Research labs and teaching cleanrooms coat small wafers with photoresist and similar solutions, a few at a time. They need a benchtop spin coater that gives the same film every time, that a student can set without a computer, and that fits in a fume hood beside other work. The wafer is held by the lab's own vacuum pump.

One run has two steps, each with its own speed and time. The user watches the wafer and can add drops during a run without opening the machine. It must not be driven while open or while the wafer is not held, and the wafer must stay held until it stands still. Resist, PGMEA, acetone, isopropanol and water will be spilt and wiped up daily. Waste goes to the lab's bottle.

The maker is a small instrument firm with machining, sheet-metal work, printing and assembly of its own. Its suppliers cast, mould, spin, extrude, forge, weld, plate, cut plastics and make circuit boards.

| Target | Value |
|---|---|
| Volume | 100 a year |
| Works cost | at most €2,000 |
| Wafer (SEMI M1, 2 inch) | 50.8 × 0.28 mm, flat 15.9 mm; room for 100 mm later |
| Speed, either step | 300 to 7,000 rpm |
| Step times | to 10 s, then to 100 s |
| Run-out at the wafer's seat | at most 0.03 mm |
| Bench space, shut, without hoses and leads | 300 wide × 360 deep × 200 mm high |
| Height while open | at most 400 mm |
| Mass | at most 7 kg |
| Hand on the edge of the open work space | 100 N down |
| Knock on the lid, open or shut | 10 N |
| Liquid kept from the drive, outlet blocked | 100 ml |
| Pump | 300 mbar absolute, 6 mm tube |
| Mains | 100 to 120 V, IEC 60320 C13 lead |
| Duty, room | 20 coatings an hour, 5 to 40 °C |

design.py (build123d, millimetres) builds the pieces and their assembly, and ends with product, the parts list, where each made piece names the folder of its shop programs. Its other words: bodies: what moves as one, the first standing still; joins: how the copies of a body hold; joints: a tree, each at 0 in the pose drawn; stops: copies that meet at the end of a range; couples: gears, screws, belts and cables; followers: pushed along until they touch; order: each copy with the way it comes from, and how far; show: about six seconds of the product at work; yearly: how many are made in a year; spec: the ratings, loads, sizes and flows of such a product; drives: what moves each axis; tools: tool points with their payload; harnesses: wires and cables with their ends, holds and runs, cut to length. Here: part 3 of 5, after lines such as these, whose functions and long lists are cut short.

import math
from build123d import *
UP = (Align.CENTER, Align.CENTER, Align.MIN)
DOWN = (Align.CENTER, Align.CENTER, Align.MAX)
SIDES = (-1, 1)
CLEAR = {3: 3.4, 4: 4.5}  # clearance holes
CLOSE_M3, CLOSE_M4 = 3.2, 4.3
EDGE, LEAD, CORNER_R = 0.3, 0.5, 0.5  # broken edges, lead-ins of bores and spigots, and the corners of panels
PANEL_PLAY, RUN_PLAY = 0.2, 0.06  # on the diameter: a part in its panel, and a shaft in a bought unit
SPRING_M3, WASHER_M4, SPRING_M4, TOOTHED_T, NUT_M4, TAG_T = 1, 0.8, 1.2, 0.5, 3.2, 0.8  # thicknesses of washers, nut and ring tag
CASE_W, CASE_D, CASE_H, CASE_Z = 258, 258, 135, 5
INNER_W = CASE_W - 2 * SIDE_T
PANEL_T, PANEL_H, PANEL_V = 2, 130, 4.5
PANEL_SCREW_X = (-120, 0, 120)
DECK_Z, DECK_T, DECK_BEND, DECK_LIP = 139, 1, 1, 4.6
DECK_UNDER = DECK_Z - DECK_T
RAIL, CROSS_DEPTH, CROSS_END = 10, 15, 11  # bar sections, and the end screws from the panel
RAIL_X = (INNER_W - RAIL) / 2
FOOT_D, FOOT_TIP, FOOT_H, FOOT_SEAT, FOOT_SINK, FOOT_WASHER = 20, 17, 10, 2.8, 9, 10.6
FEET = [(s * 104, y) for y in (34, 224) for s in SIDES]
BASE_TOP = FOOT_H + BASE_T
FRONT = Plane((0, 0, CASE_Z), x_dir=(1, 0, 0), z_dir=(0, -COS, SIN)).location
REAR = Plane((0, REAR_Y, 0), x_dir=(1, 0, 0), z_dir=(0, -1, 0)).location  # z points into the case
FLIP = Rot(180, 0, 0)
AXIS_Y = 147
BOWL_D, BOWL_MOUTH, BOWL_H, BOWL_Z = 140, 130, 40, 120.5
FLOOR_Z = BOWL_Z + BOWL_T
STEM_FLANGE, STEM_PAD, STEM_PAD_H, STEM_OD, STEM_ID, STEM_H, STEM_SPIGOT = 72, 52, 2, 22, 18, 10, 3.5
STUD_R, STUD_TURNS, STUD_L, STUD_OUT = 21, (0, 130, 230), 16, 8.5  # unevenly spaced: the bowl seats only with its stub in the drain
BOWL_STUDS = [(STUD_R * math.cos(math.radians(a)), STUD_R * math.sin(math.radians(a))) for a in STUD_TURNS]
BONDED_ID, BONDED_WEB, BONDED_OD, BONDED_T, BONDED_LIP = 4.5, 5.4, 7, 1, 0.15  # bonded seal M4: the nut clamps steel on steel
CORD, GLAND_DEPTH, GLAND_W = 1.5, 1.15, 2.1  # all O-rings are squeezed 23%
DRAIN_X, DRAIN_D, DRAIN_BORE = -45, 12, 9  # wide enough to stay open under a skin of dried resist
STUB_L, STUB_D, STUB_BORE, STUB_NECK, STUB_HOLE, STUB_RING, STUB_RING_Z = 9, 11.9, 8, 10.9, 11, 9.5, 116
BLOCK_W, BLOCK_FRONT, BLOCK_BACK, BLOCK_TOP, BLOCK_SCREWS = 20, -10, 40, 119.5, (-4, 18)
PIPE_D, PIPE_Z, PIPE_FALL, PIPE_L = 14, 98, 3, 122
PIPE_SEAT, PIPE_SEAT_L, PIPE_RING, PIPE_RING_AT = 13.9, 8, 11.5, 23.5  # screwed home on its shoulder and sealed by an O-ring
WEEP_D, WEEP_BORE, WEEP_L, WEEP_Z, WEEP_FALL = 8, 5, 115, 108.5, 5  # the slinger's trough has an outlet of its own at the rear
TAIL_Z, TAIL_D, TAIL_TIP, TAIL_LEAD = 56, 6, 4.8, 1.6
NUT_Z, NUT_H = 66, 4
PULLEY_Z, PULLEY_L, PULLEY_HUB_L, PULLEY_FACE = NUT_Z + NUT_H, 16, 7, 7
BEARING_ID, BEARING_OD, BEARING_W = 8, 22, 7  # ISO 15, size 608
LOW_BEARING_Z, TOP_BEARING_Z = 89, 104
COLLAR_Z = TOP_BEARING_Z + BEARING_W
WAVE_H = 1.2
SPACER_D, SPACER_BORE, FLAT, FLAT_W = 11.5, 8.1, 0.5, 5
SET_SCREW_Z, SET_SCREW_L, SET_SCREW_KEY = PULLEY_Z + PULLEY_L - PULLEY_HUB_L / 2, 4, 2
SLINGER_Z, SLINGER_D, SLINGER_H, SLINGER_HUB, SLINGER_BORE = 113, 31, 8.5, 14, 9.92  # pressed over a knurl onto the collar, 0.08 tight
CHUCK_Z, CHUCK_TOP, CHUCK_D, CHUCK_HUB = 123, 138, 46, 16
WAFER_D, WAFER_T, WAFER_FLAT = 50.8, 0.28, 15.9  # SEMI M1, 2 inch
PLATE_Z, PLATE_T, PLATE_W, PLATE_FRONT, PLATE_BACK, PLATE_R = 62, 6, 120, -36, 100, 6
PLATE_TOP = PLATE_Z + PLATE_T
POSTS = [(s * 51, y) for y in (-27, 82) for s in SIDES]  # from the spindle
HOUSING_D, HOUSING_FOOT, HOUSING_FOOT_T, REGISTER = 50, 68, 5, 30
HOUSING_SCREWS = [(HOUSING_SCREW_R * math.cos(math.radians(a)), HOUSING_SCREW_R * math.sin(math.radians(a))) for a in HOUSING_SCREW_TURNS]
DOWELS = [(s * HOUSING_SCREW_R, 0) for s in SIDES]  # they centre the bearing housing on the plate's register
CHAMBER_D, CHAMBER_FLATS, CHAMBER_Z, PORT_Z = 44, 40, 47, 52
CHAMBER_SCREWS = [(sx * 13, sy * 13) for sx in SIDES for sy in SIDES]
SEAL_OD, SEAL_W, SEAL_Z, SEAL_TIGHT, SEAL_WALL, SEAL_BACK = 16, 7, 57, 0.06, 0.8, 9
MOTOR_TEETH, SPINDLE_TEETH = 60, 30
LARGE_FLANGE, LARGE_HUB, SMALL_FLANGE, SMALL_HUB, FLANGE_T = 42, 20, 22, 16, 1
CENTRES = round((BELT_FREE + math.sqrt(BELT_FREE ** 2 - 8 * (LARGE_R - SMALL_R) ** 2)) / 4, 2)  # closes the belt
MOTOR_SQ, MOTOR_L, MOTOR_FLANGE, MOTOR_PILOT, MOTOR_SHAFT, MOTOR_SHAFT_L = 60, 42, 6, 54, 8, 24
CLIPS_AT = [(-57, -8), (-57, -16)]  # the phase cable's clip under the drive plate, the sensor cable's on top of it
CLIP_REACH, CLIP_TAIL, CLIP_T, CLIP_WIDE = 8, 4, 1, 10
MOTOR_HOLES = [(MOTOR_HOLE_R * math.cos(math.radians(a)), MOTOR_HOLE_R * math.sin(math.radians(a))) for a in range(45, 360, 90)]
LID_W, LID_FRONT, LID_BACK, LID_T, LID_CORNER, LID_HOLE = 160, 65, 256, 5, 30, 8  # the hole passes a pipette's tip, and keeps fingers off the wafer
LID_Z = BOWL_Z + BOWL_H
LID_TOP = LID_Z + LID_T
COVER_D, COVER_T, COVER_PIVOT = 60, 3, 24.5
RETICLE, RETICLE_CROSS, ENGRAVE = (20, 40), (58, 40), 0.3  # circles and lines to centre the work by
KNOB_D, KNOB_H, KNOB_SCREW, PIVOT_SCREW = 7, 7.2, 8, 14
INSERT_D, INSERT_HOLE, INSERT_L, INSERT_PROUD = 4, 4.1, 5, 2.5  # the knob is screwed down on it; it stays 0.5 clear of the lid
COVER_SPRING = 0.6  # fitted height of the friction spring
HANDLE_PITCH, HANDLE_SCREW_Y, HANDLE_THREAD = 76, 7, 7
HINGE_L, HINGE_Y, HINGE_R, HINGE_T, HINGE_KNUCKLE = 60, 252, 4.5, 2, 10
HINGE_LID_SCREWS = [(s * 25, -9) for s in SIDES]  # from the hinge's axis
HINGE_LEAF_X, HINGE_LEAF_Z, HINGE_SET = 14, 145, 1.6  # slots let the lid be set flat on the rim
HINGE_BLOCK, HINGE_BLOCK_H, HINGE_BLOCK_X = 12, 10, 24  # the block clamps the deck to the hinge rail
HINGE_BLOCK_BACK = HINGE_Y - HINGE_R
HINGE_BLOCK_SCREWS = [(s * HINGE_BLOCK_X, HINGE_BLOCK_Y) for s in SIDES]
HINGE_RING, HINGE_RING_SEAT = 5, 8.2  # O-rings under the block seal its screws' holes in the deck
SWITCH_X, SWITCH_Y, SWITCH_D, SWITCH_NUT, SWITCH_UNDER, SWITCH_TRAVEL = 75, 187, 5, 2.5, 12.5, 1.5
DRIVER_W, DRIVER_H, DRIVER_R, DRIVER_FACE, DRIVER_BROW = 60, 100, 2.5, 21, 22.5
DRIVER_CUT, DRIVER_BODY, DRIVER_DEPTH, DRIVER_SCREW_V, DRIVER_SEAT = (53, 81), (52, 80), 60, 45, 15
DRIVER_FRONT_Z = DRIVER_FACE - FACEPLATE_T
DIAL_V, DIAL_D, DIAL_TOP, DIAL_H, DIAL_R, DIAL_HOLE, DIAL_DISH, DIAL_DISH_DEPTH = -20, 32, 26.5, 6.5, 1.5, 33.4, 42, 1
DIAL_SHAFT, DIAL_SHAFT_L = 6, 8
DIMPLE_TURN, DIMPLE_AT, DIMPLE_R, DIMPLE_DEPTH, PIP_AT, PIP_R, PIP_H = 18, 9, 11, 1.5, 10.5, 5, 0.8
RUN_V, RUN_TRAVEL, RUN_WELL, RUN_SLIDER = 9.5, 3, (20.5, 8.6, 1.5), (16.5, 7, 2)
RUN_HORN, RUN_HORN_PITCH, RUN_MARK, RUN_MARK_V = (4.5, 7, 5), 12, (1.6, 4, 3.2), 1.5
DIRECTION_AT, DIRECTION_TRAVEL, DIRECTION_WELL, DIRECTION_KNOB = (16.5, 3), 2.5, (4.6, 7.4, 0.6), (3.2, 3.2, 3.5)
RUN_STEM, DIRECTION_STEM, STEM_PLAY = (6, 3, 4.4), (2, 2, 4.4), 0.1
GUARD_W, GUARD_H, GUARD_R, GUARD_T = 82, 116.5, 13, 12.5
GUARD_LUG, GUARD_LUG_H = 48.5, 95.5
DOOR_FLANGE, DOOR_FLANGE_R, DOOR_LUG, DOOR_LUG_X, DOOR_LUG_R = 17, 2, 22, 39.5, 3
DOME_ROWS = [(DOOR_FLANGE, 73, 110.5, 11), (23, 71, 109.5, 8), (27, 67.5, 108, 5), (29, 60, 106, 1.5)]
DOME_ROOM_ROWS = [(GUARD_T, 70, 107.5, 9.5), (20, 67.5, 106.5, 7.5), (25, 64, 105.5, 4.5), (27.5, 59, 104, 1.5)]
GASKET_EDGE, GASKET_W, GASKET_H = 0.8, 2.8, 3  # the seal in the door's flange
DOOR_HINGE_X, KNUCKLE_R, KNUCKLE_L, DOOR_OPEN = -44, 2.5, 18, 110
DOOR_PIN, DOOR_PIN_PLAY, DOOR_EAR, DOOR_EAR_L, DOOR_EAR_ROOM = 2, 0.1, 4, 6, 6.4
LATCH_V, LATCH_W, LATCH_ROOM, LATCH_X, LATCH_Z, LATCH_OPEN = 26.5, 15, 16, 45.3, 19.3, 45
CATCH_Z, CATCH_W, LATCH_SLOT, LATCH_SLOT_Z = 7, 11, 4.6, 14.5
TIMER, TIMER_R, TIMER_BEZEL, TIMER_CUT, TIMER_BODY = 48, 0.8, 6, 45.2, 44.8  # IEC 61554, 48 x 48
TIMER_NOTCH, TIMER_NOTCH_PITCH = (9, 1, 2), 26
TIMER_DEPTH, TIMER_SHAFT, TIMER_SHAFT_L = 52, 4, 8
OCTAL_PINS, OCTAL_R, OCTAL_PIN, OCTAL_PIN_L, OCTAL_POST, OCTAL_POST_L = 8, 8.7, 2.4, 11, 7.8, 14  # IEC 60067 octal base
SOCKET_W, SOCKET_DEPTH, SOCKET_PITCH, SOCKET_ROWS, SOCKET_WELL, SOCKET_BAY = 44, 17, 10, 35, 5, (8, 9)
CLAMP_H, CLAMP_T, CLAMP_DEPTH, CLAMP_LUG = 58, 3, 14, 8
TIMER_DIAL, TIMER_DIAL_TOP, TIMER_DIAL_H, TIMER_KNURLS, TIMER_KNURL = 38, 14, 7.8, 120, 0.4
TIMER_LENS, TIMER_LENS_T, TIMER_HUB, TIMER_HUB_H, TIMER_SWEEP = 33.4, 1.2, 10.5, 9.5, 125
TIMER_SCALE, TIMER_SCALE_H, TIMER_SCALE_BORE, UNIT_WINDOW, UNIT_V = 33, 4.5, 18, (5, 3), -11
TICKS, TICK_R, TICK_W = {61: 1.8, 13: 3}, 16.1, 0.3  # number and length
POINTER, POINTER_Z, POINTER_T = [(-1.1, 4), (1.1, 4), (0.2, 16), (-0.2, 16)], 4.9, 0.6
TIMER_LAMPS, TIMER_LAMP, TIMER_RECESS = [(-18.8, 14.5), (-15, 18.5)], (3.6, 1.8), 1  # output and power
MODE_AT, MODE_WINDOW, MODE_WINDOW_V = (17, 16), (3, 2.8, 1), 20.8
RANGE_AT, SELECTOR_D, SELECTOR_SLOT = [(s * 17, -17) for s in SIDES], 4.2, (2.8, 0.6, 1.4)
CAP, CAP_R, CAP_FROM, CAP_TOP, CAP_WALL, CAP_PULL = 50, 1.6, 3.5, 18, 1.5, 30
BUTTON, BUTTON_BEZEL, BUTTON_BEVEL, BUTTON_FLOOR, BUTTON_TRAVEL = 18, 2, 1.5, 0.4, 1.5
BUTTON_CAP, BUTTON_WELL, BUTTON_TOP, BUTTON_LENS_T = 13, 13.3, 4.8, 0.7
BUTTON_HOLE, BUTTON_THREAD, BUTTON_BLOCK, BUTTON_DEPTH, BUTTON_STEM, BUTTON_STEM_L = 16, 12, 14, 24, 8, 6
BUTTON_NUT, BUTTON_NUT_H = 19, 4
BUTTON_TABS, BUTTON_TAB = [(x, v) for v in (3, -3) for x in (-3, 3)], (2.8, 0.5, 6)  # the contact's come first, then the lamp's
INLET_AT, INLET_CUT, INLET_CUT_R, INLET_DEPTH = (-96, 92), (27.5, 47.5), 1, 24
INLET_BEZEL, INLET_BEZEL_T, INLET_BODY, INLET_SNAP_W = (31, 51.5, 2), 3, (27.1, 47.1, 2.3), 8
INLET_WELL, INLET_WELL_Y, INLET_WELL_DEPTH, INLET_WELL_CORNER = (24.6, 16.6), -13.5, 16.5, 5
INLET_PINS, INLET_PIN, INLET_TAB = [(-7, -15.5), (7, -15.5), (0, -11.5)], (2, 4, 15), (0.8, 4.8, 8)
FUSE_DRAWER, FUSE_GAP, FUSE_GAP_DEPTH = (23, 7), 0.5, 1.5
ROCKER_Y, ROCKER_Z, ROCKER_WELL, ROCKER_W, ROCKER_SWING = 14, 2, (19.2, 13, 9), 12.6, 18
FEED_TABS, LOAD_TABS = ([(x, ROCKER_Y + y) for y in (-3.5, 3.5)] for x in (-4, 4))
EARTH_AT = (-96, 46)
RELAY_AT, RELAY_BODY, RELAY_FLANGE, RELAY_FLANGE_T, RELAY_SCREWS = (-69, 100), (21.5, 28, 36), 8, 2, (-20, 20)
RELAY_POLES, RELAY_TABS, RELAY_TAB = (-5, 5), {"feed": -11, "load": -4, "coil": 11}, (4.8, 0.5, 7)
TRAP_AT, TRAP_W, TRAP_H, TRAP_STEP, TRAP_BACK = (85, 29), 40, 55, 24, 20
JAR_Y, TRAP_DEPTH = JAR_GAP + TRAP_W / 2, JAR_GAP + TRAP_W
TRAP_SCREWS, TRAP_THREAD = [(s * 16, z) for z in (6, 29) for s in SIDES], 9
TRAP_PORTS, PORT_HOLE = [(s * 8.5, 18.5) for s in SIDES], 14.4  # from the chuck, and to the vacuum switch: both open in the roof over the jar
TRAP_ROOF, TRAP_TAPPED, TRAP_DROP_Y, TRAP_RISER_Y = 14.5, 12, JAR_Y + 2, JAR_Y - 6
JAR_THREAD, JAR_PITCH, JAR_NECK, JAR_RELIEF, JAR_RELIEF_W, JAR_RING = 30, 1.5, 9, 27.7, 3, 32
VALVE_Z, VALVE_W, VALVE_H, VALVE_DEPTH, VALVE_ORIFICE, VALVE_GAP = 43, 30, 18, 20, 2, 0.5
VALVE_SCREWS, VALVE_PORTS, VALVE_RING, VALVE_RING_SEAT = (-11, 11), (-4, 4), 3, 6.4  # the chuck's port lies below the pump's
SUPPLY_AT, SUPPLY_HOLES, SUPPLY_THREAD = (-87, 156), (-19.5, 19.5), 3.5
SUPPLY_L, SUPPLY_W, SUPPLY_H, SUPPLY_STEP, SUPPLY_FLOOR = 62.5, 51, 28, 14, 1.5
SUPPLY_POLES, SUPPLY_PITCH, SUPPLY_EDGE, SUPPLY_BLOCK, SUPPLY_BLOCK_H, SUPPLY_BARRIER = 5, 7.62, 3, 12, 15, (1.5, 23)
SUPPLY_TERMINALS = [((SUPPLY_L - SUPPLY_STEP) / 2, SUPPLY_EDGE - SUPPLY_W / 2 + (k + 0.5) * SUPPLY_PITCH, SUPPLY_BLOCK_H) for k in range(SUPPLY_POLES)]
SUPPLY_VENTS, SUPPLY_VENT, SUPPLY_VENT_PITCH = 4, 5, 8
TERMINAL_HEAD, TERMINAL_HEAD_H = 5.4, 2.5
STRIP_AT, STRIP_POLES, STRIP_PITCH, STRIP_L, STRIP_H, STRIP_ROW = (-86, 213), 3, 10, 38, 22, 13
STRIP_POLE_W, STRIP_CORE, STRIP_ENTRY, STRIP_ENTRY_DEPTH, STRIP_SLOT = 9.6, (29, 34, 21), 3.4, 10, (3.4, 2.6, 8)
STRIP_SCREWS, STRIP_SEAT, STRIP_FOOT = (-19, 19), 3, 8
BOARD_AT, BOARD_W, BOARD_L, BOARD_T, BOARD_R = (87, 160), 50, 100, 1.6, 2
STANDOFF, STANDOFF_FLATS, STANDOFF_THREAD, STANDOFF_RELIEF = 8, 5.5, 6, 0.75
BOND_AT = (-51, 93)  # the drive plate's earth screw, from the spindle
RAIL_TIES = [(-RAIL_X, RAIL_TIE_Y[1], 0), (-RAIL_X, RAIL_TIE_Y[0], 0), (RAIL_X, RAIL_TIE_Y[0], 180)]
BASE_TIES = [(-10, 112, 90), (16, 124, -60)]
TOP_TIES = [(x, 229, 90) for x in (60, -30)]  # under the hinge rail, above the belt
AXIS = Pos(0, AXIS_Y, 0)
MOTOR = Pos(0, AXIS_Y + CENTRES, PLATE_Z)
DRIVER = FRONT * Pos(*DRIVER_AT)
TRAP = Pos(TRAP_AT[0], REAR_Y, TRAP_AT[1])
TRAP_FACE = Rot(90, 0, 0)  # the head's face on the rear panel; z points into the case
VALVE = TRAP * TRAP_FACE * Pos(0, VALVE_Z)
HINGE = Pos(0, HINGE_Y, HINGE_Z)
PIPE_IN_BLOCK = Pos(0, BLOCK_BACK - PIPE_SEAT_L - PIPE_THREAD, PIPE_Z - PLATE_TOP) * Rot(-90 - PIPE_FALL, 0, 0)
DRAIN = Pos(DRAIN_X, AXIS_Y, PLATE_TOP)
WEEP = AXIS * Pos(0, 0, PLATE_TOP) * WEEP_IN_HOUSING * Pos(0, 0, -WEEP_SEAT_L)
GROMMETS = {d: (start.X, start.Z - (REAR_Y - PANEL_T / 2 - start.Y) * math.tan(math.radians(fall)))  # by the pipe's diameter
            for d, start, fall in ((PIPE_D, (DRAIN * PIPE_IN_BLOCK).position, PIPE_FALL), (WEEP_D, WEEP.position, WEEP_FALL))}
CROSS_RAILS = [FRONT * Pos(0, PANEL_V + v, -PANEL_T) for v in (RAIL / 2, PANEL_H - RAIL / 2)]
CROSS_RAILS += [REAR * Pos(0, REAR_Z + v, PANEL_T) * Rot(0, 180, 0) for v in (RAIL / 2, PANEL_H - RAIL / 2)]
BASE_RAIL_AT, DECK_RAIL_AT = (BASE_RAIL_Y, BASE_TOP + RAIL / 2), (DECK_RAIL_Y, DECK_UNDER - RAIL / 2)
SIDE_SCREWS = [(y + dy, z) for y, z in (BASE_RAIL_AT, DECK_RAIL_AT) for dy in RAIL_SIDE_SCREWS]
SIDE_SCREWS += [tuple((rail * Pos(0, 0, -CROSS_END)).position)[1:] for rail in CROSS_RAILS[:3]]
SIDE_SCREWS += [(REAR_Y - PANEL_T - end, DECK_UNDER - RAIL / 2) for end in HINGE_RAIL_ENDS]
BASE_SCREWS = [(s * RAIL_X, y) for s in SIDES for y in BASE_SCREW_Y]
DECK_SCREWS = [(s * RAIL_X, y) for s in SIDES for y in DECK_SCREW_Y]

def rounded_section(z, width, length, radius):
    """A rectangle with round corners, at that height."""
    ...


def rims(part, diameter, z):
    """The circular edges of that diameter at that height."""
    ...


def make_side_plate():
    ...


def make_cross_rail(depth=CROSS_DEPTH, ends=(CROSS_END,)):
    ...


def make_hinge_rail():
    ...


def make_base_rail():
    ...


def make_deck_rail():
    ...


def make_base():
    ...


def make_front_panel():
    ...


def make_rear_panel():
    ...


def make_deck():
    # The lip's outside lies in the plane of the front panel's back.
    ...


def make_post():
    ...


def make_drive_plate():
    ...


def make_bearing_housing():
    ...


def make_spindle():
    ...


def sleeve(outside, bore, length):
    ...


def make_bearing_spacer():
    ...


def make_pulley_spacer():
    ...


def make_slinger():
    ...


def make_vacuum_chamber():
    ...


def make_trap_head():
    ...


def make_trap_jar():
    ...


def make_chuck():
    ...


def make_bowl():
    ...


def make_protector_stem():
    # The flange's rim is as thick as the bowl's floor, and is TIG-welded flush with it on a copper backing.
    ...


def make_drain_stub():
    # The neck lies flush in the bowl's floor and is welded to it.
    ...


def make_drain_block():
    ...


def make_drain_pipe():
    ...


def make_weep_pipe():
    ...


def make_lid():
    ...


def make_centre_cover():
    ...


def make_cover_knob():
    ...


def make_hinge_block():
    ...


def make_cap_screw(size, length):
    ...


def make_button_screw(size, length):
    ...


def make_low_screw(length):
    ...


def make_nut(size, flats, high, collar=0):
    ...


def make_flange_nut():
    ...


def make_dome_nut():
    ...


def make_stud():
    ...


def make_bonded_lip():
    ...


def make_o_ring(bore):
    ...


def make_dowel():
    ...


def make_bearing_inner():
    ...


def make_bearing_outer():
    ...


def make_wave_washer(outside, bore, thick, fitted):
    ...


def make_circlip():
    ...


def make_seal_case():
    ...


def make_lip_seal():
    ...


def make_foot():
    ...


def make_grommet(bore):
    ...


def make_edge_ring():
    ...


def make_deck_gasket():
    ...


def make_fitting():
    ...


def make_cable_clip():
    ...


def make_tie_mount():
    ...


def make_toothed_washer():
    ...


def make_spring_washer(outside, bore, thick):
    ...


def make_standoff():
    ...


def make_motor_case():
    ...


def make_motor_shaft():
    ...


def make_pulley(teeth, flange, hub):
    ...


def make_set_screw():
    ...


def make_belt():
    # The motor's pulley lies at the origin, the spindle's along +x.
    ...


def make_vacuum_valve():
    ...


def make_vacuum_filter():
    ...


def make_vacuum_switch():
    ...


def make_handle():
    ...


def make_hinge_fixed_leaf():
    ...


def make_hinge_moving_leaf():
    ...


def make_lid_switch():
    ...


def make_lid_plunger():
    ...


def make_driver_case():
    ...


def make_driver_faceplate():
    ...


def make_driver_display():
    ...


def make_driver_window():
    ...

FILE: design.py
def make_speed_dial():
    with BuildPart() as dial:
        with Locations((0, 0, DIAL_TOP)):
            Cylinder(DIAL_D / 2, DIAL_H, align=DOWN)
            fillet(rims(dial, DIAL_D, DIAL_TOP), DIAL_R)
            Cylinder(DIAL_SHAFT / 2, DIAL_TOP - DRIVER_FACE + DIAL_SHAFT_L, align=DOWN)
            with Locations(Rot(0, 0, DIMPLE_TURN)):
                with Locations((DIMPLE_AT, 0, DIMPLE_R - DIMPLE_DEPTH)):
                    Sphere(DIMPLE_R, mode=Mode.SUBTRACT)
                with Locations((-PIP_AT, 0, PIP_H - PIP_R)):
                    Sphere(PIP_R, arc_size1=30, align=None)
    return dial.part


def make_run_switch():
    with BuildPart() as switch:
        with Locations((0, 0, DRIVER_FRONT_Z)):
            Box(*RUN_SLIDER, align=UP)
            with GridLocations(RUN_HORN_PITCH, 0, 2, 1):
                Box(*RUN_HORN, align=UP)
            fillet(switch.edges().group_by(Axis.Z)[-1], RUN_HORN[0] / 4)
            with Locations((0, RUN_MARK_V)):
                Box(*RUN_MARK, align=UP)
            Box(*RUN_STEM, align=DOWN)
    return switch.part


def make_direction_switch():
    with BuildPart() as switch:
        with Locations((0, 0, DRIVER_FRONT_Z)):
            Box(*DIRECTION_KNOB, align=UP)
            fillet(switch.edges().group_by(Axis.Z)[-1], DIRECTION_KNOB[0] / 4)
            Box(*DIRECTION_STEM, align=DOWN)
    return switch.part


def make_guard_frame():
    with BuildPart() as frame:
        with BuildSketch():
            RectangleRounded(GUARD_W, GUARD_H, GUARD_R)
            RectangleRounded(GUARD_LUG, GUARD_LUG_H, GUARD_R, align=(Align.MIN, Align.CENTER))  # takes the latches
            Rectangle(*DRIVER_CUT, mode=Mode.SUBTRACT)
        extrude(amount=GUARD_T)
        with GridLocations(0, 2 * DRIVER_SCREW_V, 1, 2):
            Hole(CLEAR[4] / 2)
        with GridLocations(0, 2 * LATCH_V, 1, 2):
            with Locations((GUARD_W / 2, 0)):
                Box(GUARD_R, LATCH_ROOM, GUARD_T, align=(Align.MIN, Align.CENTER, Align.MIN), mode=Mode.SUBTRACT)
                with Locations((0, 0, CATCH_Z)):  # catch
                    Box(LATCH_X - GUARD_W / 2, CATCH_W, GUARD_T - CATCH_Z, align=(Align.MIN, Align.CENTER, Align.MIN))
            with Locations((DOOR_HINGE_X, 0, GUARD_T)):  # hinge pins and their ears
                Cylinder(DOOR_PIN / 2, KNUCKLE_L, rotation=(90, 0, 0))
                Cylinder(DOOR_EAR / 2, DOOR_EAR_L, rotation=(90, 0, 0))
                Box(DOOR_EAR, DOOR_EAR_L, DOOR_EAR / 2, align=(Align.MIN, Align.CENTER, Align.MAX))
    return frame.part


def gasket_outline():
    with BuildSketch(Plane.XY.offset(GUARD_T), mode=Mode.PRIVATE) as outline:
        for inset, mode in ((GASKET_EDGE, Mode.ADD), (GASKET_EDGE + GASKET_W, Mode.SUBTRACT)):
            RectangleRounded(GUARD_W - 2 * inset, GUARD_H - 2 * inset, GUARD_R - inset, mode=mode)
    return outline.sketch


def make_guard_gasket():
    with BuildPart() as gasket:  # as the latched door presses it
        extrude(gasket_outline(), amount=GASKET_H)
    return gasket.part


def make_guard_door():
    dome, room = ([rounded_section(*row) for row in rows] for rows in (DOME_ROWS, DOME_ROOM_ROWS))
    with BuildPart() as door:
        with BuildSketch(Plane.XY.offset(GUARD_T)):  # takes the latches
            RectangleRounded(GUARD_LUG, GUARD_LUG_H, GUARD_R, align=(Align.MIN, Align.CENTER))
        extrude(amount=DOOR_LUG - GUARD_T)
        fillet(door.edges().group_by(Axis.Z)[-1], DOOR_LUG_R)
        split(bisect_by=Plane.YZ.offset(DOOR_LUG_X))
        with Locations((GUARD_LUG, 0, GUARD_T)), GridLocations(0, 2 * LATCH_V, 1, 2):
            Box(GUARD_R, LATCH_ROOM, GUARD_T, align=(Align.MAX, Align.CENTER, Align.MIN), mode=Mode.SUBTRACT)
        with BuildPart() as flange:
            extrude(rounded_section(GUARD_T, GUARD_W, GUARD_H, GUARD_R), amount=DOOR_FLANGE - GUARD_T)
            fillet(flange.edges().group_by(Axis.Z)[-1], DOOR_FLANGE_R)
        loft(dome)
        loft(room, mode=Mode.SUBTRACT)
        extrude(gasket_outline(), amount=GASKET_H, mode=Mode.SUBTRACT)
        with GridLocations(0, 2 * LATCH_V, 1, 2):
            with Locations((LATCH_X, 0, LATCH_Z)):
                Cylinder(DOOR_PIN / 2, KNUCKLE_L, rotation=(90, 0, 0))
            with Locations((DOOR_HINGE_X, 0, GUARD_T)):
                Cylinder(KNUCKLE_R, KNUCKLE_L, rotation=(90, 0, 0))
                Box(GASKET_EDGE - GUARD_W / 2 - DOOR_HINGE_X, KNUCKLE_L, KNUCKLE_R, align=(Align.MIN, Align.CENTER, Align.MIN))
                Cylinder((DOOR_PIN + DOOR_PIN_PLAY) / 2, KNUCKLE_L, rotation=(90, 0, 0), mode=Mode.SUBTRACT)
                Box(-GUARD_W - 2 * DOOR_HINGE_X, DOOR_EAR_ROOM, GUARD_T, mode=Mode.SUBTRACT)
    return door.part


def make_guard_latch():
    top, hook = DOOR_LUG - LATCH_Z, CATCH_Z - LATCH_Z
    tail, tail_t, boss, inner, outer, barb, barb_t, bevel = -4.8, 1.5, 2, 0.4, 3, -1.2, 0.6, 1.2
    tip, notch = hook - 3.5, (1.6, 1.8)
    with BuildPart() as latch:  # the origin lies on its pin
        with BuildSketch(Plane.XZ):
            Polygon((tail, top), (tail, top - tail_t), (-boss, top - tail_t), (-boss, -boss), (inner, -boss), (inner, hook), (barb, hook),
                    (barb, hook - barb_t), (2 * inner, tip), (outer, tip), (outer, top - bevel), (outer - bevel, top), align=None)
            with Locations((outer, (hook + tip) / 2)):
                Rectangle(*notch, mode=Mode.SUBTRACT)  # for a fingernail
            Circle((DOOR_PIN + DOOR_PIN_PLAY) / 2, mode=Mode.SUBTRACT)
        extrude(amount=LATCH_W / 2, both=True)
        with Locations((0, 0, LATCH_SLOT_Z - LATCH_Z)):
            Box(GUARD_R, CATCH_W, LATCH_SLOT, mode=Mode.SUBTRACT)
    return latch.part


def octal_circle():
    return PolarLocations(OCTAL_R, OCTAL_PINS, 180 / OCTAL_PINS)


def make_timer_case():
    with BuildPart() as case:
        extrude(rounded_section(0, TIMER, TIMER, TIMER_R), amount=TIMER_BEZEL)
        Box(TIMER_BODY, TIMER_BODY, TIMER_DEPTH, align=DOWN)
        with Locations((0, 0, -TIMER_DEPTH)):
            Cylinder(OCTAL_POST / 2, OCTAL_POST_L, align=DOWN)
            with octal_circle():
                Cylinder(OCTAL_PIN / 2, OCTAL_PIN_L, align=DOWN)
        with GridLocations(TIMER_NOTCH_PITCH, TIMER, 2, 2):
            Box(*TIMER_NOTCH, align=UP, mode=Mode.SUBTRACT)
        with Locations((0, 0, TIMER_BEZEL)):
            Cylinder(TIMER_SCALE_BORE / 2, TIMER_SCALE_H, align=UP)  # carries the scale
            Cylinder(TIMER_HUB / 2 + PANEL_PLAY, TIMER_SCALE_H, align=UP, mode=Mode.SUBTRACT)
            Hole((TIMER_SHAFT + RUN_PLAY) / 2, TIMER_SHAFT_L + STEM_PLAY)
            with Locations((MODE_AT[0], MODE_WINDOW_V)):
                Box(*MODE_WINDOW, mode=Mode.SUBTRACT)
            with Locations(MODE_AT, *RANGE_AT):
                Hole(SELECTOR_D / 2, TIMER_RECESS)
        with BuildSketch(Plane.XY.offset(TIMER_BEZEL)):
            with Locations(*TIMER_LAMPS):
                SlotOverall(*TIMER_LAMP)
        extrude(amount=-TIMER_RECESS, mode=Mode.SUBTRACT)
    return case.part


def make_timer_window():
    with BuildPart() as window:  # over a lamp
        with BuildSketch():
            SlotOverall(*TIMER_LAMP)
        extrude(amount=-TIMER_RECESS)
    return window.part


def make_timer_selector():
    with BuildPart() as selector:
        Cylinder(SELECTOR_D / 2, TIMER_RECESS, align=DOWN)
        chamfer(rims(selector, SELECTOR_D, 0), EDGE)
        for turn in (45, 135):
            Box(*SELECTOR_SLOT, rotation=(0, 0, turn), mode=Mode.SUBTRACT)
    return selector.part


def make_timer_scale():
    with BuildPart() as plate:
        add(sleeve(TIMER_SCALE, TIMER_SCALE_BORE, TIMER_SCALE_H))
        with BuildSketch(Plane.XY.offset(TIMER_SCALE_H)):
            for count, length in TICKS.items():
                with PolarLocations(TICK_R, count, 90 - TIMER_SWEEP, 2 * TIMER_SWEEP, endpoint=True):
                    Rectangle(length, TICK_W, align=(Align.MAX, Align.CENTER))
            with Locations((0, UNIT_V)):
                Rectangle(*UNIT_WINDOW)
        extrude(amount=-ENGRAVE, mode=Mode.SUBTRACT)
    return plate.part


def make_timer_dial():
    with BuildPart() as dial:  # the knurled grip ring; the origin lies in its face
        with BuildSketch():
            Circle(TIMER_DIAL / 2)
            with PolarLocations(TIMER_DIAL / 2, TIMER_KNURLS):
                Rectangle(TIMER_KNURL, TIMER_KNURL, rotation=45, mode=Mode.SUBTRACT)
        extrude(amount=-TIMER_DIAL_H)
        Hole(TIMER_LENS / 2)
    return dial.part


def make_timer_lens():
    return sleeve(TIMER_LENS, TIMER_HUB, TIMER_LENS_T)


def make_timer_hub():
    with BuildPart() as hub:
        Cylinder(TIMER_HUB / 2, TIMER_HUB_H, align=UP)
        fillet(rims(hub, TIMER_HUB, TIMER_HUB_H), CORNER_R)
        Cylinder(TIMER_SHAFT / 2, TIMER_SHAFT_L, align=DOWN)
        with BuildSketch(Plane.XY.offset(POINTER_Z)):
            Polygon(*POINTER, align=None)
        extrude(amount=POINTER_T)
    return hub.part


def make_timer_cover():
    with BuildPart() as cover:
        extrude(rounded_section(CAP_FROM, CAP, CAP, CAP_R), amount=CAP_TOP - CAP_FROM)
        fillet(cover.edges().group_by(Axis.Z)[-1], TIMER_R)
        extrude(rounded_section(0, TIMER, TIMER, TIMER_R), amount=TIMER_BEZEL, mode=Mode.SUBTRACT)
        Box(CAP - 2 * CAP_WALL, CAP - 2 * CAP_WALL, CAP_TOP - CAP_WALL, align=UP, mode=Mode.SUBTRACT)
    return cover.part


def make_timer_clamp():
    with BuildPart() as clamp:
        Box(TIMER, CLAMP_H, CLAMP_T, align=DOWN)
        Box(TIMER, TIMER, CLAMP_DEPTH, align=DOWN)
        Box(CLAMP_LUG, CLAMP_H, CLAMP_DEPTH, align=DOWN)
        Box(TIMER_BODY, TIMER_BODY, CLAMP_DEPTH, align=DOWN, mode=Mode.SUBTRACT)
    return clamp.part


def make_timer_socket():
    with BuildPart() as socket:
        Box(SOCKET_W, SOCKET_W, SOCKET_DEPTH, align=DOWN)
        Hole((OCTAL_POST + PANEL_PLAY) / 2, OCTAL_POST_L + LEAD)
        with octal_circle():
            Hole(OCTAL_PIN / 2, OCTAL_PIN_L + LEAD)
        with Locations((0, 0, -SOCKET_DEPTH)):
            with GridLocations(SOCKET_PITCH, SOCKET_ROWS, OCTAL_PINS // 2, 2):  # screw terminals between barriers
                Box(*SOCKET_BAY, SOCKET_WELL, align=UP, mode=Mode.SUBTRACT)
                with Locations((0, 0, SOCKET_WELL)):
                    Cylinder(TERMINAL_HEAD / 2, TERMINAL_HEAD_H, align=DOWN)
    return socket.part

def make_button_body():
    with BuildPart() as body:
        Box(BUTTON, BUTTON, BUTTON_BEZEL, align=UP)
        chamfer(body.edges().group_by(Axis.Z)[-1], BUTTON_BEVEL)
        Cylinder(BUTTON_HOLE / 2, BUTTON_THREAD, align=DOWN)
        Cylinder(BUTTON_BLOCK / 2, BUTTON_DEPTH, align=DOWN)
        with Locations((0, 0, BUTTON_FLOOR)):
            Box(BUTTON_WELL, BUTTON_WELL, BUTTON_BEZEL, align=UP, mode=Mode.SUBTRACT)
        Hole((BUTTON_STEM + RUN_PLAY) / 2, BUTTON_STEM_L + BUTTON_TRAVEL)
        with Locations(*[(*at, -BUTTON_DEPTH) for at in BUTTON_TABS]):
            Box(*BUTTON_TAB, align=DOWN)
    return body.part


def make_button_cap():
    plate, foot, top = BUTTON_CAP - 2 * BUTTON_LENS_T, BUTTON_FLOOR + BUTTON_TRAVEL, BUTTON_TOP - BUTTON_LENS_T
    with BuildPart() as cap:  # the coloured plate under the lens, on its plunger
        with Locations((0, 0, top)):
            Box(plate, plate, top - foot, align=DOWN)
            Cylinder(BUTTON_STEM / 2, top + BUTTON_STEM_L, align=DOWN)
    return cap.part


def make_button_lens():
    with BuildPart() as lens:
        with Locations((0, 0, BUTTON_TOP)):
            Box(BUTTON_CAP, BUTTON_CAP, BUTTON_TOP - BUTTON_FLOOR - BUTTON_TRAVEL, align=DOWN)
        fillet(lens.edges().group_by(Axis.Z)[-1], CORNER_R)
        add(make_button_cap(), mode=Mode.SUBTRACT)
    return lens.part


def make_button_nut():
    return make_nut(BUTTON_HOLE, BUTTON_NUT, BUTTON_NUT_H)


# ---------------------------------------------------------------- Bought mains parts


def make_mains_inlet():
    snap = [(-0.5, -0.1), (-0.5, -7), (1, -0.1)]  # from the inner edge of the cut-out
    with BuildPart() as inlet:
        extrude(rounded_section(0, *INLET_BEZEL), amount=INLET_BEZEL_T)
        extrude(rounded_section(0, *INLET_BODY), amount=-INLET_DEPTH)
        with BuildSketch(Plane.XY.offset(INLET_BEZEL_T)) as well:
            with Locations((0, INLET_WELL_Y)):
                Rectangle(*INLET_WELL)
            chamfer(well.vertices().group_by(Axis.Y)[-1], INLET_WELL_CORNER)
        extrude(amount=-INLET_WELL_DEPTH, mode=Mode.SUBTRACT)
        with Locations(*[(*at, INLET_BEZEL_T - INLET_WELL_DEPTH) for at in INLET_PINS]):
            Box(*INLET_PIN, align=UP)
        with Locations(*[(*at, -INLET_DEPTH) for at in INLET_PINS + FEED_TABS + LOAD_TABS]):
            Box(*INLET_TAB, align=DOWN)
        with Locations((0, ROCKER_Y, INLET_BEZEL_T)):
            Box(*ROCKER_WELL, align=DOWN, mode=Mode.SUBTRACT)
        with BuildSketch(Plane.XZ):
            with Locations((INLET_CUT[0] / 2, -PANEL_T)):
                Polygon(*snap, align=None)
            mirror(about=Plane.YZ)
        extrude(amount=INLET_SNAP_W / 2, both=True)
        with BuildSketch(Plane.XY.offset(INLET_BEZEL_T)):
            Rectangle(*[side + 2 * FUSE_GAP for side in FUSE_DRAWER])
            Rectangle(*FUSE_DRAWER, mode=Mode.SUBTRACT)
        extrude(amount=-FUSE_GAP_DEPTH, mode=Mode.SUBTRACT)
    return inlet.part


def make_mains_rocker():
    profile = [(-8.2, -3), (8.2, -3), (8.8, 3.2), (0, 1.8), (-8.8, 3.2)]  # from its pivot
    with BuildPart() as rocker:
        with BuildSketch(Plane.XZ):
            Polygon(*profile, align=None)
        extrude(amount=ROCKER_W / 2, both=True)
    return rocker.part


def make_power_relay():
    with BuildPart() as relay:  # the origin lies on the panel
        Box(*RELAY_BODY, align=UP)
        with BuildSketch():
            SlotCenterToCenter(2 * RELAY_SCREWS[1], RELAY_FLANGE, rotation=90)
        extrude(amount=RELAY_FLANGE_T)
        with Locations(*[(x, y, RELAY_BODY[2]) for x in RELAY_POLES for y in RELAY_TABS.values()]):
            Box(*RELAY_TAB, align=UP)
        with Locations(*[(0, y) for y in RELAY_SCREWS]):
            Hole(CLEAR[3] / 2)
    return relay.part


def make_power_supply():
    with BuildPart() as supply:  # its screws may enter 2 deep at most; the flap over its terminals is left off
        with Locations((-SUPPLY_STEP / 2, 0)):
            Box(SUPPLY_L - SUPPLY_STEP, SUPPLY_W, SUPPLY_H, align=UP)
            with Locations((0, 0, SUPPLY_H)), GridLocations(SUPPLY_VENT_PITCH, SUPPLY_VENT_PITCH, SUPPLY_VENTS, SUPPLY_VENTS):
                Hole(SUPPLY_VENT / 2, SUPPLY_FLOOR)
        Box(SUPPLY_L, SUPPLY_W, SUPPLY_FLOOR, align=UP)
        with Locations(((SUPPLY_L + SUPPLY_BLOCK) / 2 - SUPPLY_STEP, SUPPLY_TERMINALS[SUPPLY_POLES // 2][1])):
            Box(SUPPLY_BLOCK, SUPPLY_POLES * SUPPLY_PITCH, SUPPLY_BLOCK_H, align=UP)
            with GridLocations(0, SUPPLY_PITCH, 1, SUPPLY_POLES + 1):
                Box(SUPPLY_BLOCK, *SUPPLY_BARRIER, align=UP)
        with Locations(*SUPPLY_TERMINALS):
            Cylinder(TERMINAL_HEAD / 2, TERMINAL_HEAD_H, align=UP)
        with Locations(*[(along, 0) for along in SUPPLY_HOLES]):
            Hole(3 / 2, SUPPLY_THREAD)
    return supply.part


def make_terminal_strip():
    with BuildPart() as strip:  # the poles lie along x, each with four spring clamps that are wired from above
        with GridLocations(STRIP_PITCH, 0, STRIP_POLES, 1):
            Box(STRIP_POLE_W, STRIP_L, STRIP_H, align=UP)
        chamfer(strip.edges().filter_by(Axis.X).group_by(Axis.Z)[-1], (STRIP_L - STRIP_CORE[1]) / 2)
        Box(*STRIP_CORE, align=UP)
        with BuildSketch():
            SlotCenterToCenter(2 * STRIP_SCREWS[1], STRIP_FOOT)
        extrude(amount=STRIP_SEAT)
        with Locations((0, 0, STRIP_H)):
            with GridLocations(STRIP_PITCH / 2, 2 * STRIP_ROW, 2 * STRIP_POLES, 2):
                Hole(STRIP_ENTRY / 2, STRIP_ENTRY_DEPTH)
            with GridLocations(STRIP_PITCH / 2, STRIP_ROW, 2 * STRIP_POLES, 2):  # slots for the screwdriver
                Box(*STRIP_SLOT, align=DOWN, mode=Mode.SUBTRACT)
        with Locations(*[(x, 0) for x in STRIP_SCREWS]):
            Hole(CLOSE_M3 / 2)
    return strip.part


# ---------------------------------------------------------------- Assembly

SPINDLE_PULLEY = AXIS * Pos(0, 0, PULLEY_Z + PULLEY_L) * FLIP
MOTOR_PULLEY = Pos(0, CENTRES) * SPINDLE_PULLEY
SET_SCREWS = [pulley * Rot(0, 0, turn) * Pos(MOTOR_SHAFT / 2 - flat + SET_SCREW_L, 0, PULLEY_HUB_L / 2) * Rot(0, 90, 0)
              for pulley in (SPINDLE_PULLEY, MOTOR_PULLEY) for turn, flat in ((0, FLAT), (90, 0))]
BELT_Z = PULLEY_Z + FLANGE_T + PULLEY_FACE / 2
BEARINGS = [AXIS * Pos(0, 0, z) for z in (TOP_BEARING_Z, LOW_BEARING_Z)]
TRAP_INLET, SENSOR = (TRAP * TRAP_FACE * Pos(*at) for at in TRAP_PORTS)
JAR = TRAP * Pos(0, JAR_Y)
FITTINGS = [AXIS * Pos(CHAMBER_FLATS / 2, 0, PORT_Z) * Rot(0, 90, 0), TRAP_INLET, VALVE * Pos(0, VALVE_PORTS[1], -TRAP_BACK) * FLIP]
STUD_SEATS = [AXIS * Pos(x, y, FLOOR_Z + STEM_PAD_H) for x, y in BOWL_STUDS]
HINGE_SEATS = [Pos(x, y, DECK_Z + HINGE_BLOCK_H) for x, y in HINGE_BLOCK_SCREWS]
HANDLE_SEATS = [Pos(s * HANDLE_PITCH / 2, LID_FRONT + HANDLE_SCREW_Y, LID_Z) * FLIP for s in SIDES]
PIVOT = Pos(0, AXIS_Y + COVER_PIVOT, LID_TOP)
KNOB = Pos(0, AXIS_Y - COVER_PIVOT, LID_TOP + COVER_T)
LID_SWITCH = Pos(SWITCH_X, SWITCH_Y, DECK_Z)
LATCHES = [DRIVER * Pos(LATCH_X, s * LATCH_V, LATCH_Z) for s in SIDES]
CABLE_CLIPS = [AXIS * Pos(*CLIPS_AT[0], PLATE_Z) * FLIP, AXIS * Pos(*CLIPS_AT[1], PLATE_TOP)]
EARTH = REAR * Pos(*EARTH_AT)
BOARD = Pos(*BOARD_AT, BASE_TOP + STANDOFF)
# The first nut makes the stud fast, the second clamps the inlet's earth tag alone, the third the tag that leads on.
EARTH_WASHERS = [EARTH * Pos(0, 0, PANEL_T + k * (TOOTHED_T + NUT_M4 + TAG_T)) for k in range(3)]
BOND = AXIS * Pos(*BOND_AT, PLATE_TOP + TAG_T)
TIE_MOUNTS = [Pos(x, y, z) * Rot(0, 0, turn) for z, ties in ((BASE_TOP + RAIL, RAIL_TIES), (BASE_TOP, BASE_TIES)) for x, y, turn in ties]
TIE_MOUNTS += [Pos(x, y, DECK_UNDER - RAIL) * Rot(0, 0, turn) * FLIP for x, y, turn in TOP_TIES]


def make_wafer():
    with BuildPart() as wafer:
        Cylinder(WAFER_D / 2, WAFER_T, align=UP)
        split(bisect_by=Plane.XZ.offset(math.sqrt(WAFER_D ** 2 - WAFER_FLAT ** 2) / 2), keep=Keep.BOTTOM)
    return wafer.part


if __name__ == "__main__":
    side_plate, cross_rail, base_rail, deck_rail = make_side_plate(), make_cross_rail(), make_base_rail(), make_deck_rail()
    post, foot, set_screw, low_8, low_10 = make_post(), make_foot(), make_set_screw(), make_low_screw(8), make_low_screw(10)
    button_3x6, button_3x8, button_4x8, button_4x12 = (make_button_screw(*size) for size in ((3, 6), (3, 8), (4, 8), (4, 12)))
    button_4x10, button_4x14, button_4x20, button_4x22 = (make_button_screw(4, length) for length in (10, 14, 20, 22))
    button_3x10, lock_nut, dowel, hinge_ring = make_button_screw(3, 10), make_nut(3, 5.5, 2.4, 1.6), make_dowel(), make_o_ring(HINGE_RING)
    cap_3x20, cap_3x25 = (make_cap_screw(3, length) for length in (20, 25))
    cap_4x12, cap_4x14, cap_4x16, cap_4x18 = (make_cap_screw(4, length) for length in (12, 14, 16, 18))
    stud, dome_nut, valve_ring = make_stud(), make_dome_nut(), make_o_ring(VALVE_RING)
    bonded_ring, bonded_lip = sleeve(BONDED_OD, BONDED_WEB, BONDED_T), make_bonded_lip()
    tie_mount, toothed_washer, flange_nut = make_tie_mount(), make_toothed_washer(), make_flange_nut()
    spring_3, spring_4 = make_spring_washer(5.6, 3.1, SPRING_M3), make_spring_washer(7, 4.1, SPRING_M4)
    nut_4, switch_nut = make_nut(4, 7, NUT_M4), make_nut(SWITCH_D, 8, SWITCH_NUT)
    washer_4 = sleeve(9, CLOSE_M4, WASHER_M4)
    inner, outer, fitting, standoff, latch = make_bearing_inner(), make_bearing_outer(), make_fitting(), make_standoff(), make_guard_latch()
    timer_case, timer_scale, timer_dial, timer_hub = make_timer_case(), make_timer_scale(), make_timer_dial(), make_timer_hub()
    timer_lens, timer_cover, timer_clamp, timer_socket = make_timer_lens(), make_timer_cover(), make_timer_clamp(), make_timer_socket()
    timer_window, timer_selector, cable_clip = make_timer_window(), make_timer_selector(), make_cable_clip()
    button_body, button_cap, button_lens, button_nut = make_button_body(), make_button_cap(), make_button_lens(), make_button_nut()
    assembly = Compound(children=[
        *[Plane.YZ.offset(x).location * side_plate for x in (-CASE_W / 2, INNER_W / 2)],  # Side plate
        *[place * cross_rail for place in CROSS_RAILS[:3]],  # Cross rail
        CROSS_RAILS[3] * make_hinge_rail(),  # Hinge rail-1
        *[Pos(s * RAIL_X, *BASE_RAIL_AT) * base_rail for s in SIDES],  # Base rail
        *[Pos(s * RAIL_X, *DECK_RAIL_AT) * deck_rail for s in SIDES],  # Deck rail
        *[Pos(s * CASE_W / 2, y, z) * Rot(0, s * 90, 0) * low_10 for s in SIDES for y, z in SIDE_SCREWS],  # Side screw
        Pos(0, 0, FOOT_H) * make_base(),  # Base-1
        *[Pos(x, y, FOOT_H) * FLIP * low_10 for x, y in BASE_SCREWS],  # Base screw
        *[Pos(x, y, FOOT_H) * foot for x, y in FEET],  # Foot
        *[Pos(x, y, FOOT_H - FOOT_SEAT) * FLIP * button_4x8 for x, y in FEET],  # Foot screw
        FRONT * make_front_panel(),  # Front panel-1
        REAR * make_rear_panel(),  # Rear panel-1
        *[place * Pos(x, 0, PANEL_T) * low_8 for place in CROSS_RAILS for x in PANEL_SCREW_X],  # Panel screw
        Location() * make_deck_gasket(),  # Deck gasket-1
        Location() * make_deck(),  # Deck-1
        *[Pos(x, y, DECK_Z) * low_8 for x, y in DECK_SCREWS],  # Deck screw
        AXIS * Pos(0, 0, DECK_Z - DECK_T / 2) * make_edge_ring(),  # Edge ring-1

        *[AXIS * Pos(x, y, BASE_TOP) * post for x, y in POSTS],  # Post
        *[AXIS * Pos(x, y, FOOT_H) * FLIP * washer_4 for x, y in POSTS],  # Base washer
        *[AXIS * Pos(x, y, FOOT_H - WASHER_M4) * FLIP * spring_4 for x, y in POSTS],  # Post washer
        *[AXIS * Pos(x, y, FOOT_H - WASHER_M4 - SPRING_M4) * FLIP * button_4x14 for x, y in POSTS],  # Post screw
        AXIS * Pos(0, 0, PLATE_Z) * make_drive_plate(),  # Drive plate-1
        *[AXIS * Pos(x, y, PLATE_TOP) * spring_4 for x, y in POSTS],  # Plate washer
        *[AXIS * Pos(x, y, PLATE_TOP + SPRING_M4) * cap_4x14 for x, y in POSTS],  # Plate screw
        MOTOR * make_motor_case(),  # Motor case-1
        MOTOR * make_motor_shaft(),  # Motor shaft-1
        *[MOTOR * Pos(x, y, PLATE_T) * washer_4 for x, y in MOTOR_HOLES],  # Motor washer
        *[MOTOR * Pos(x, y, PLATE_T + WASHER_M4) * cap_4x18 for x, y in MOTOR_HOLES],  # Motor screw
        *[MOTOR * Pos(x, y, -MOTOR_FLANGE) * FLIP * flange_nut for x, y in MOTOR_HOLES],  # Motor nut
        *[place * cable_clip for place in CABLE_CLIPS],  # Cable clip
        *[place * Pos(0, 0, 2 * CLIP_T) * button_3x8 for place in CABLE_CLIPS],  # Clip screw
        MOTOR_PULLEY * make_pulley(MOTOR_TEETH, LARGE_FLANGE, LARGE_HUB),  # Motor pulley-1
        SPINDLE_PULLEY * make_pulley(SPINDLE_TEETH, SMALL_FLANGE, SMALL_HUB),  # Spindle pulley-1
        *[place * set_screw for place in SET_SCREWS],  # Set screw
        Pos(0, AXIS_Y + CENTRES, BELT_Z) * Rot(0, 0, -90) * make_belt(),  # Belt-1
        *[AXIS * Pos(x, y, PLATE_Z) * dowel for x, y in DOWELS],  # Housing dowel
        AXIS * Pos(0, 0, PLATE_TOP) * make_bearing_housing(),  # Bearing housing-1
        *[AXIS * Pos(x, y, PLATE_TOP + HOUSING_FOOT_T) * spring_4 for x, y in HOUSING_SCREWS],  # Housing washer
        *[AXIS * Pos(x, y, PLATE_TOP + HOUSING_FOOT_T + SPRING_M4) * cap_4x12 for x, y in HOUSING_SCREWS],  # Housing screw
        *[place * inner for place in BEARINGS],  # Bearing inner ring
        *[place * outer for place in BEARINGS],  # Bearing outer ring
        AXIS * Pos(0, 0, COLLAR_Z) * make_wave_washer(21.6, 17.8, 0.3, WAVE_H),  # Preload washer-1
        AXIS * Pos(0, 0, LOW_BEARING_Z) * FLIP * make_circlip(),  # Circlip-1
        AXIS * Pos(0, 0, TAIL_Z) * make_spindle(),  # Spindle-1
        AXIS * Pos(0, 0, LOW_BEARING_Z + BEARING_W) * make_bearing_spacer(),  # Bearing spacer-1
        AXIS * Pos(0, 0, PULLEY_Z + PULLEY_L) * make_pulley_spacer(),  # Pulley spacer-1
        AXIS * Pos(0, 0, NUT_Z) * make_nut(BEARING_ID, 13, NUT_H),  # Spindle nut-1
        AXIS * Pos(0, 0, SLINGER_Z) * make_slinger(),  # Slinger-1
        AXIS * Pos(0, 0, CHUCK_Z) * make_chuck(),  # Chuck-1
        AXIS * Pos(0, 0, CHUCK_TOP) * make_wafer(),  # Wafer-1

        AXIS * Pos(0, 0, CHAMBER_Z) * make_vacuum_chamber(),  # Vacuum chamber-1
        *[AXIS * Pos(x, y, CHAMBER_Z) * FLIP * spring_3 for x, y in CHAMBER_SCREWS],  # Chamber washer
        *[AXIS * Pos(x, y, CHAMBER_Z - SPRING_M3) * FLIP * cap_3x20 for x, y in CHAMBER_SCREWS],  # Chamber screw
        AXIS * Pos(0, 0, SEAL_Z) * make_seal_case(),  # Seal case-1
        AXIS * Pos(0, 0, SEAL_Z) * make_lip_seal(),  # Lip seal-1
        *[place * fitting for place in FITTINGS],  # Vacuum fitting
        TRAP * make_trap_head(),  # Trap head-1
        *[TRAP * TRAP_FACE * Pos(*at, PANEL_T) * button_3x8 for at in TRAP_SCREWS],  # Trap screw
        JAR * make_trap_jar(),  # Trap jar-1
        JAR * Pos(0, 0, -GLAND_DEPTH / 2) * make_o_ring(JAR_RING),  # Jar O-ring-1
        TRAP * Pos(0, TRAP_RISER_Y, TRAP_ROOF) * FLIP * make_vacuum_filter(),  # Vacuum filter-1
        SENSOR * make_vacuum_switch(),  # Vacuum switch-1
        VALVE * make_vacuum_valve(),  # Vacuum valve-1
        *[VALVE * Pos(0, y, GLAND_DEPTH / 2) * valve_ring for y in VALVE_PORTS],  # Valve O-ring
        *[VALVE * Pos(x, 0, VALVE_DEPTH) * cap_3x25 for x in VALVE_SCREWS],  # Valve screw

        AXIS * Pos(0, 0, BOWL_Z) * make_bowl(),  # Bowl-1
        AXIS * Pos(0, 0, FLOOR_Z) * make_protector_stem(),  # Protector stem-1
        *[AXIS * Pos(x, y, BOWL_Z + STUD_OUT) * stud for x, y in BOWL_STUDS],  # Bowl stud
        *[place * bonded_ring for place in STUD_SEATS + HINGE_SEATS],  # Bonded seal ring
        *[place * bonded_lip for place in STUD_SEATS + HINGE_SEATS],  # Bonded seal lip
        *[place * Pos(0, 0, BONDED_T) * dome_nut for place in STUD_SEATS],  # Bowl nut
        AXIS * Pos(DRAIN_X, 0, FLOOR_Z) * make_drain_stub(),  # Drain stub-1
        AXIS * Pos(DRAIN_X, 0, STUB_RING_Z) * make_o_ring(STUB_RING),  # Drain O-ring-1
        DRAIN * make_drain_block(),  # Drain block-1
        *[DRAIN * Pos(0, y, -PLATE_T) * FLIP * cap_4x16 for y in BLOCK_SCREWS],  # Drain block screw
        DRAIN * PIPE_IN_BLOCK * make_drain_pipe(),  # Drain pipe-1
        DRAIN * PIPE_IN_BLOCK * Pos(0, 0, PIPE_RING_AT) * make_o_ring(PIPE_RING),  # Pipe O-ring-1
        WEEP * make_weep_pipe(),  # Weep pipe-1
        REAR * Pos(*GROMMETS[PIPE_D]) * FLIP * make_grommet(PIPE_D),  # Grommet-1
        REAR * Pos(*GROMMETS[WEEP_D]) * FLIP * make_grommet(WEEP_D),  # Weep grommet-1

        AXIS * Pos(0, 0, LID_Z) * make_lid(),  # Lid-1
        Pos(0, LID_FRONT, LID_TOP) * make_handle(),  # Handle-1
        *[place * washer_4 for place in HANDLE_SEATS],  # Handle washer
        *[place * Pos(0, 0, WASHER_M4) * button_4x12 for place in HANDLE_SEATS],  # Handle screw
        AXIS * Pos(0, 0, LID_TOP) * make_centre_cover(),  # Centre cover-1
        PIVOT * Pos(0, 0, COVER_T) * make_wave_washer(8, 3.2, 0.1, COVER_SPRING),  # Cover wave washer-1
        PIVOT * Pos(0, 0, COVER_T + COVER_SPRING) * make_low_screw(PIVOT_SCREW),  # Cover pivot screw-1
        PIVOT * Pos(0, 0, -LID_T) * FLIP * lock_nut,  # Cover lock nut-1
        KNOB * Pos(0, 0, INSERT_PROUD) * FLIP * sleeve(INSERT_D, 3, INSERT_L),  # Knob insert-1
        KNOB * make_cover_knob(),  # Cover knob-1
        KNOB * Pos(0, 0, KNOB_H) * make_low_screw(KNOB_SCREW),  # Knob screw-1
        Pos(0, HINGE_BLOCK_BACK, DECK_Z) * make_hinge_block(),  # Hinge block-1
        *[Pos(x, y, DECK_Z + GLAND_DEPTH / 2) * hinge_ring for x, y in HINGE_BLOCK_SCREWS],  # Hinge O-ring
        *[place * Pos(0, 0, BONDED_T) * button_4x20 for place in HINGE_SEATS],  # Hinge block screw
        HINGE * make_hinge_fixed_leaf(),  # Hinge fixed leaf-1
        HINGE * make_hinge_moving_leaf(),  # Hinge moving leaf-1
        *[Pos(s * HINGE_LEAF_X, HINGE_BLOCK_BACK + HINGE_T, HINGE_LEAF_Z) * Rot(-90, 0, 0) * button_4x10 for s in SIDES],  # Leaf screw
        *[Pos(x, HINGE_Y + y, LID_TOP) * washer_4 for x, y in HINGE_LID_SCREWS],  # Lid washer
        *[Pos(x, HINGE_Y + y, LID_TOP + WASHER_M4) * button_4x12 for x, y in HINGE_LID_SCREWS],  # Lid screw
        LID_SWITCH * make_lid_switch(),  # Lid switch-1
        Pos(SWITCH_X, SWITCH_Y, LID_Z) * make_lid_plunger(),  # Lid switch plunger-1
        *[place * switch_nut for place in (LID_SWITCH, LID_SWITCH * Pos(0, 0, -DECK_T) * FLIP)],  # Lid switch nut

        DRIVER * make_guard_frame(),  # Guard frame-1
        DRIVER * make_guard_door(),  # Guard door-1
        DRIVER * make_guard_gasket(),  # Guard gasket-1
        *[place * latch for place in LATCHES],  # Guard latch
        DRIVER * make_driver_case(),  # Driver case-1
        DRIVER * make_driver_faceplate(),  # Driver faceplate-1
        DRIVER * make_driver_window(),  # Driver window-1
        DRIVER * make_driver_display(),  # Driver display-1
        DRIVER * Pos(0, DIAL_V) * make_speed_dial(),  # Speed dial-1
        DRIVER * Pos(RUN_TRAVEL / 2, RUN_V) * make_run_switch(),  # Run switch-1
        DRIVER * Pos(*DIRECTION_AT) * Pos(0, DIRECTION_TRAVEL / 2) * make_direction_switch(),  # Direction switch-1
        *[DRIVER * Pos(0, s * DRIVER_SCREW_V, DRIVER_SEAT) * button_4x22 for s in SIDES],  # Driver screw
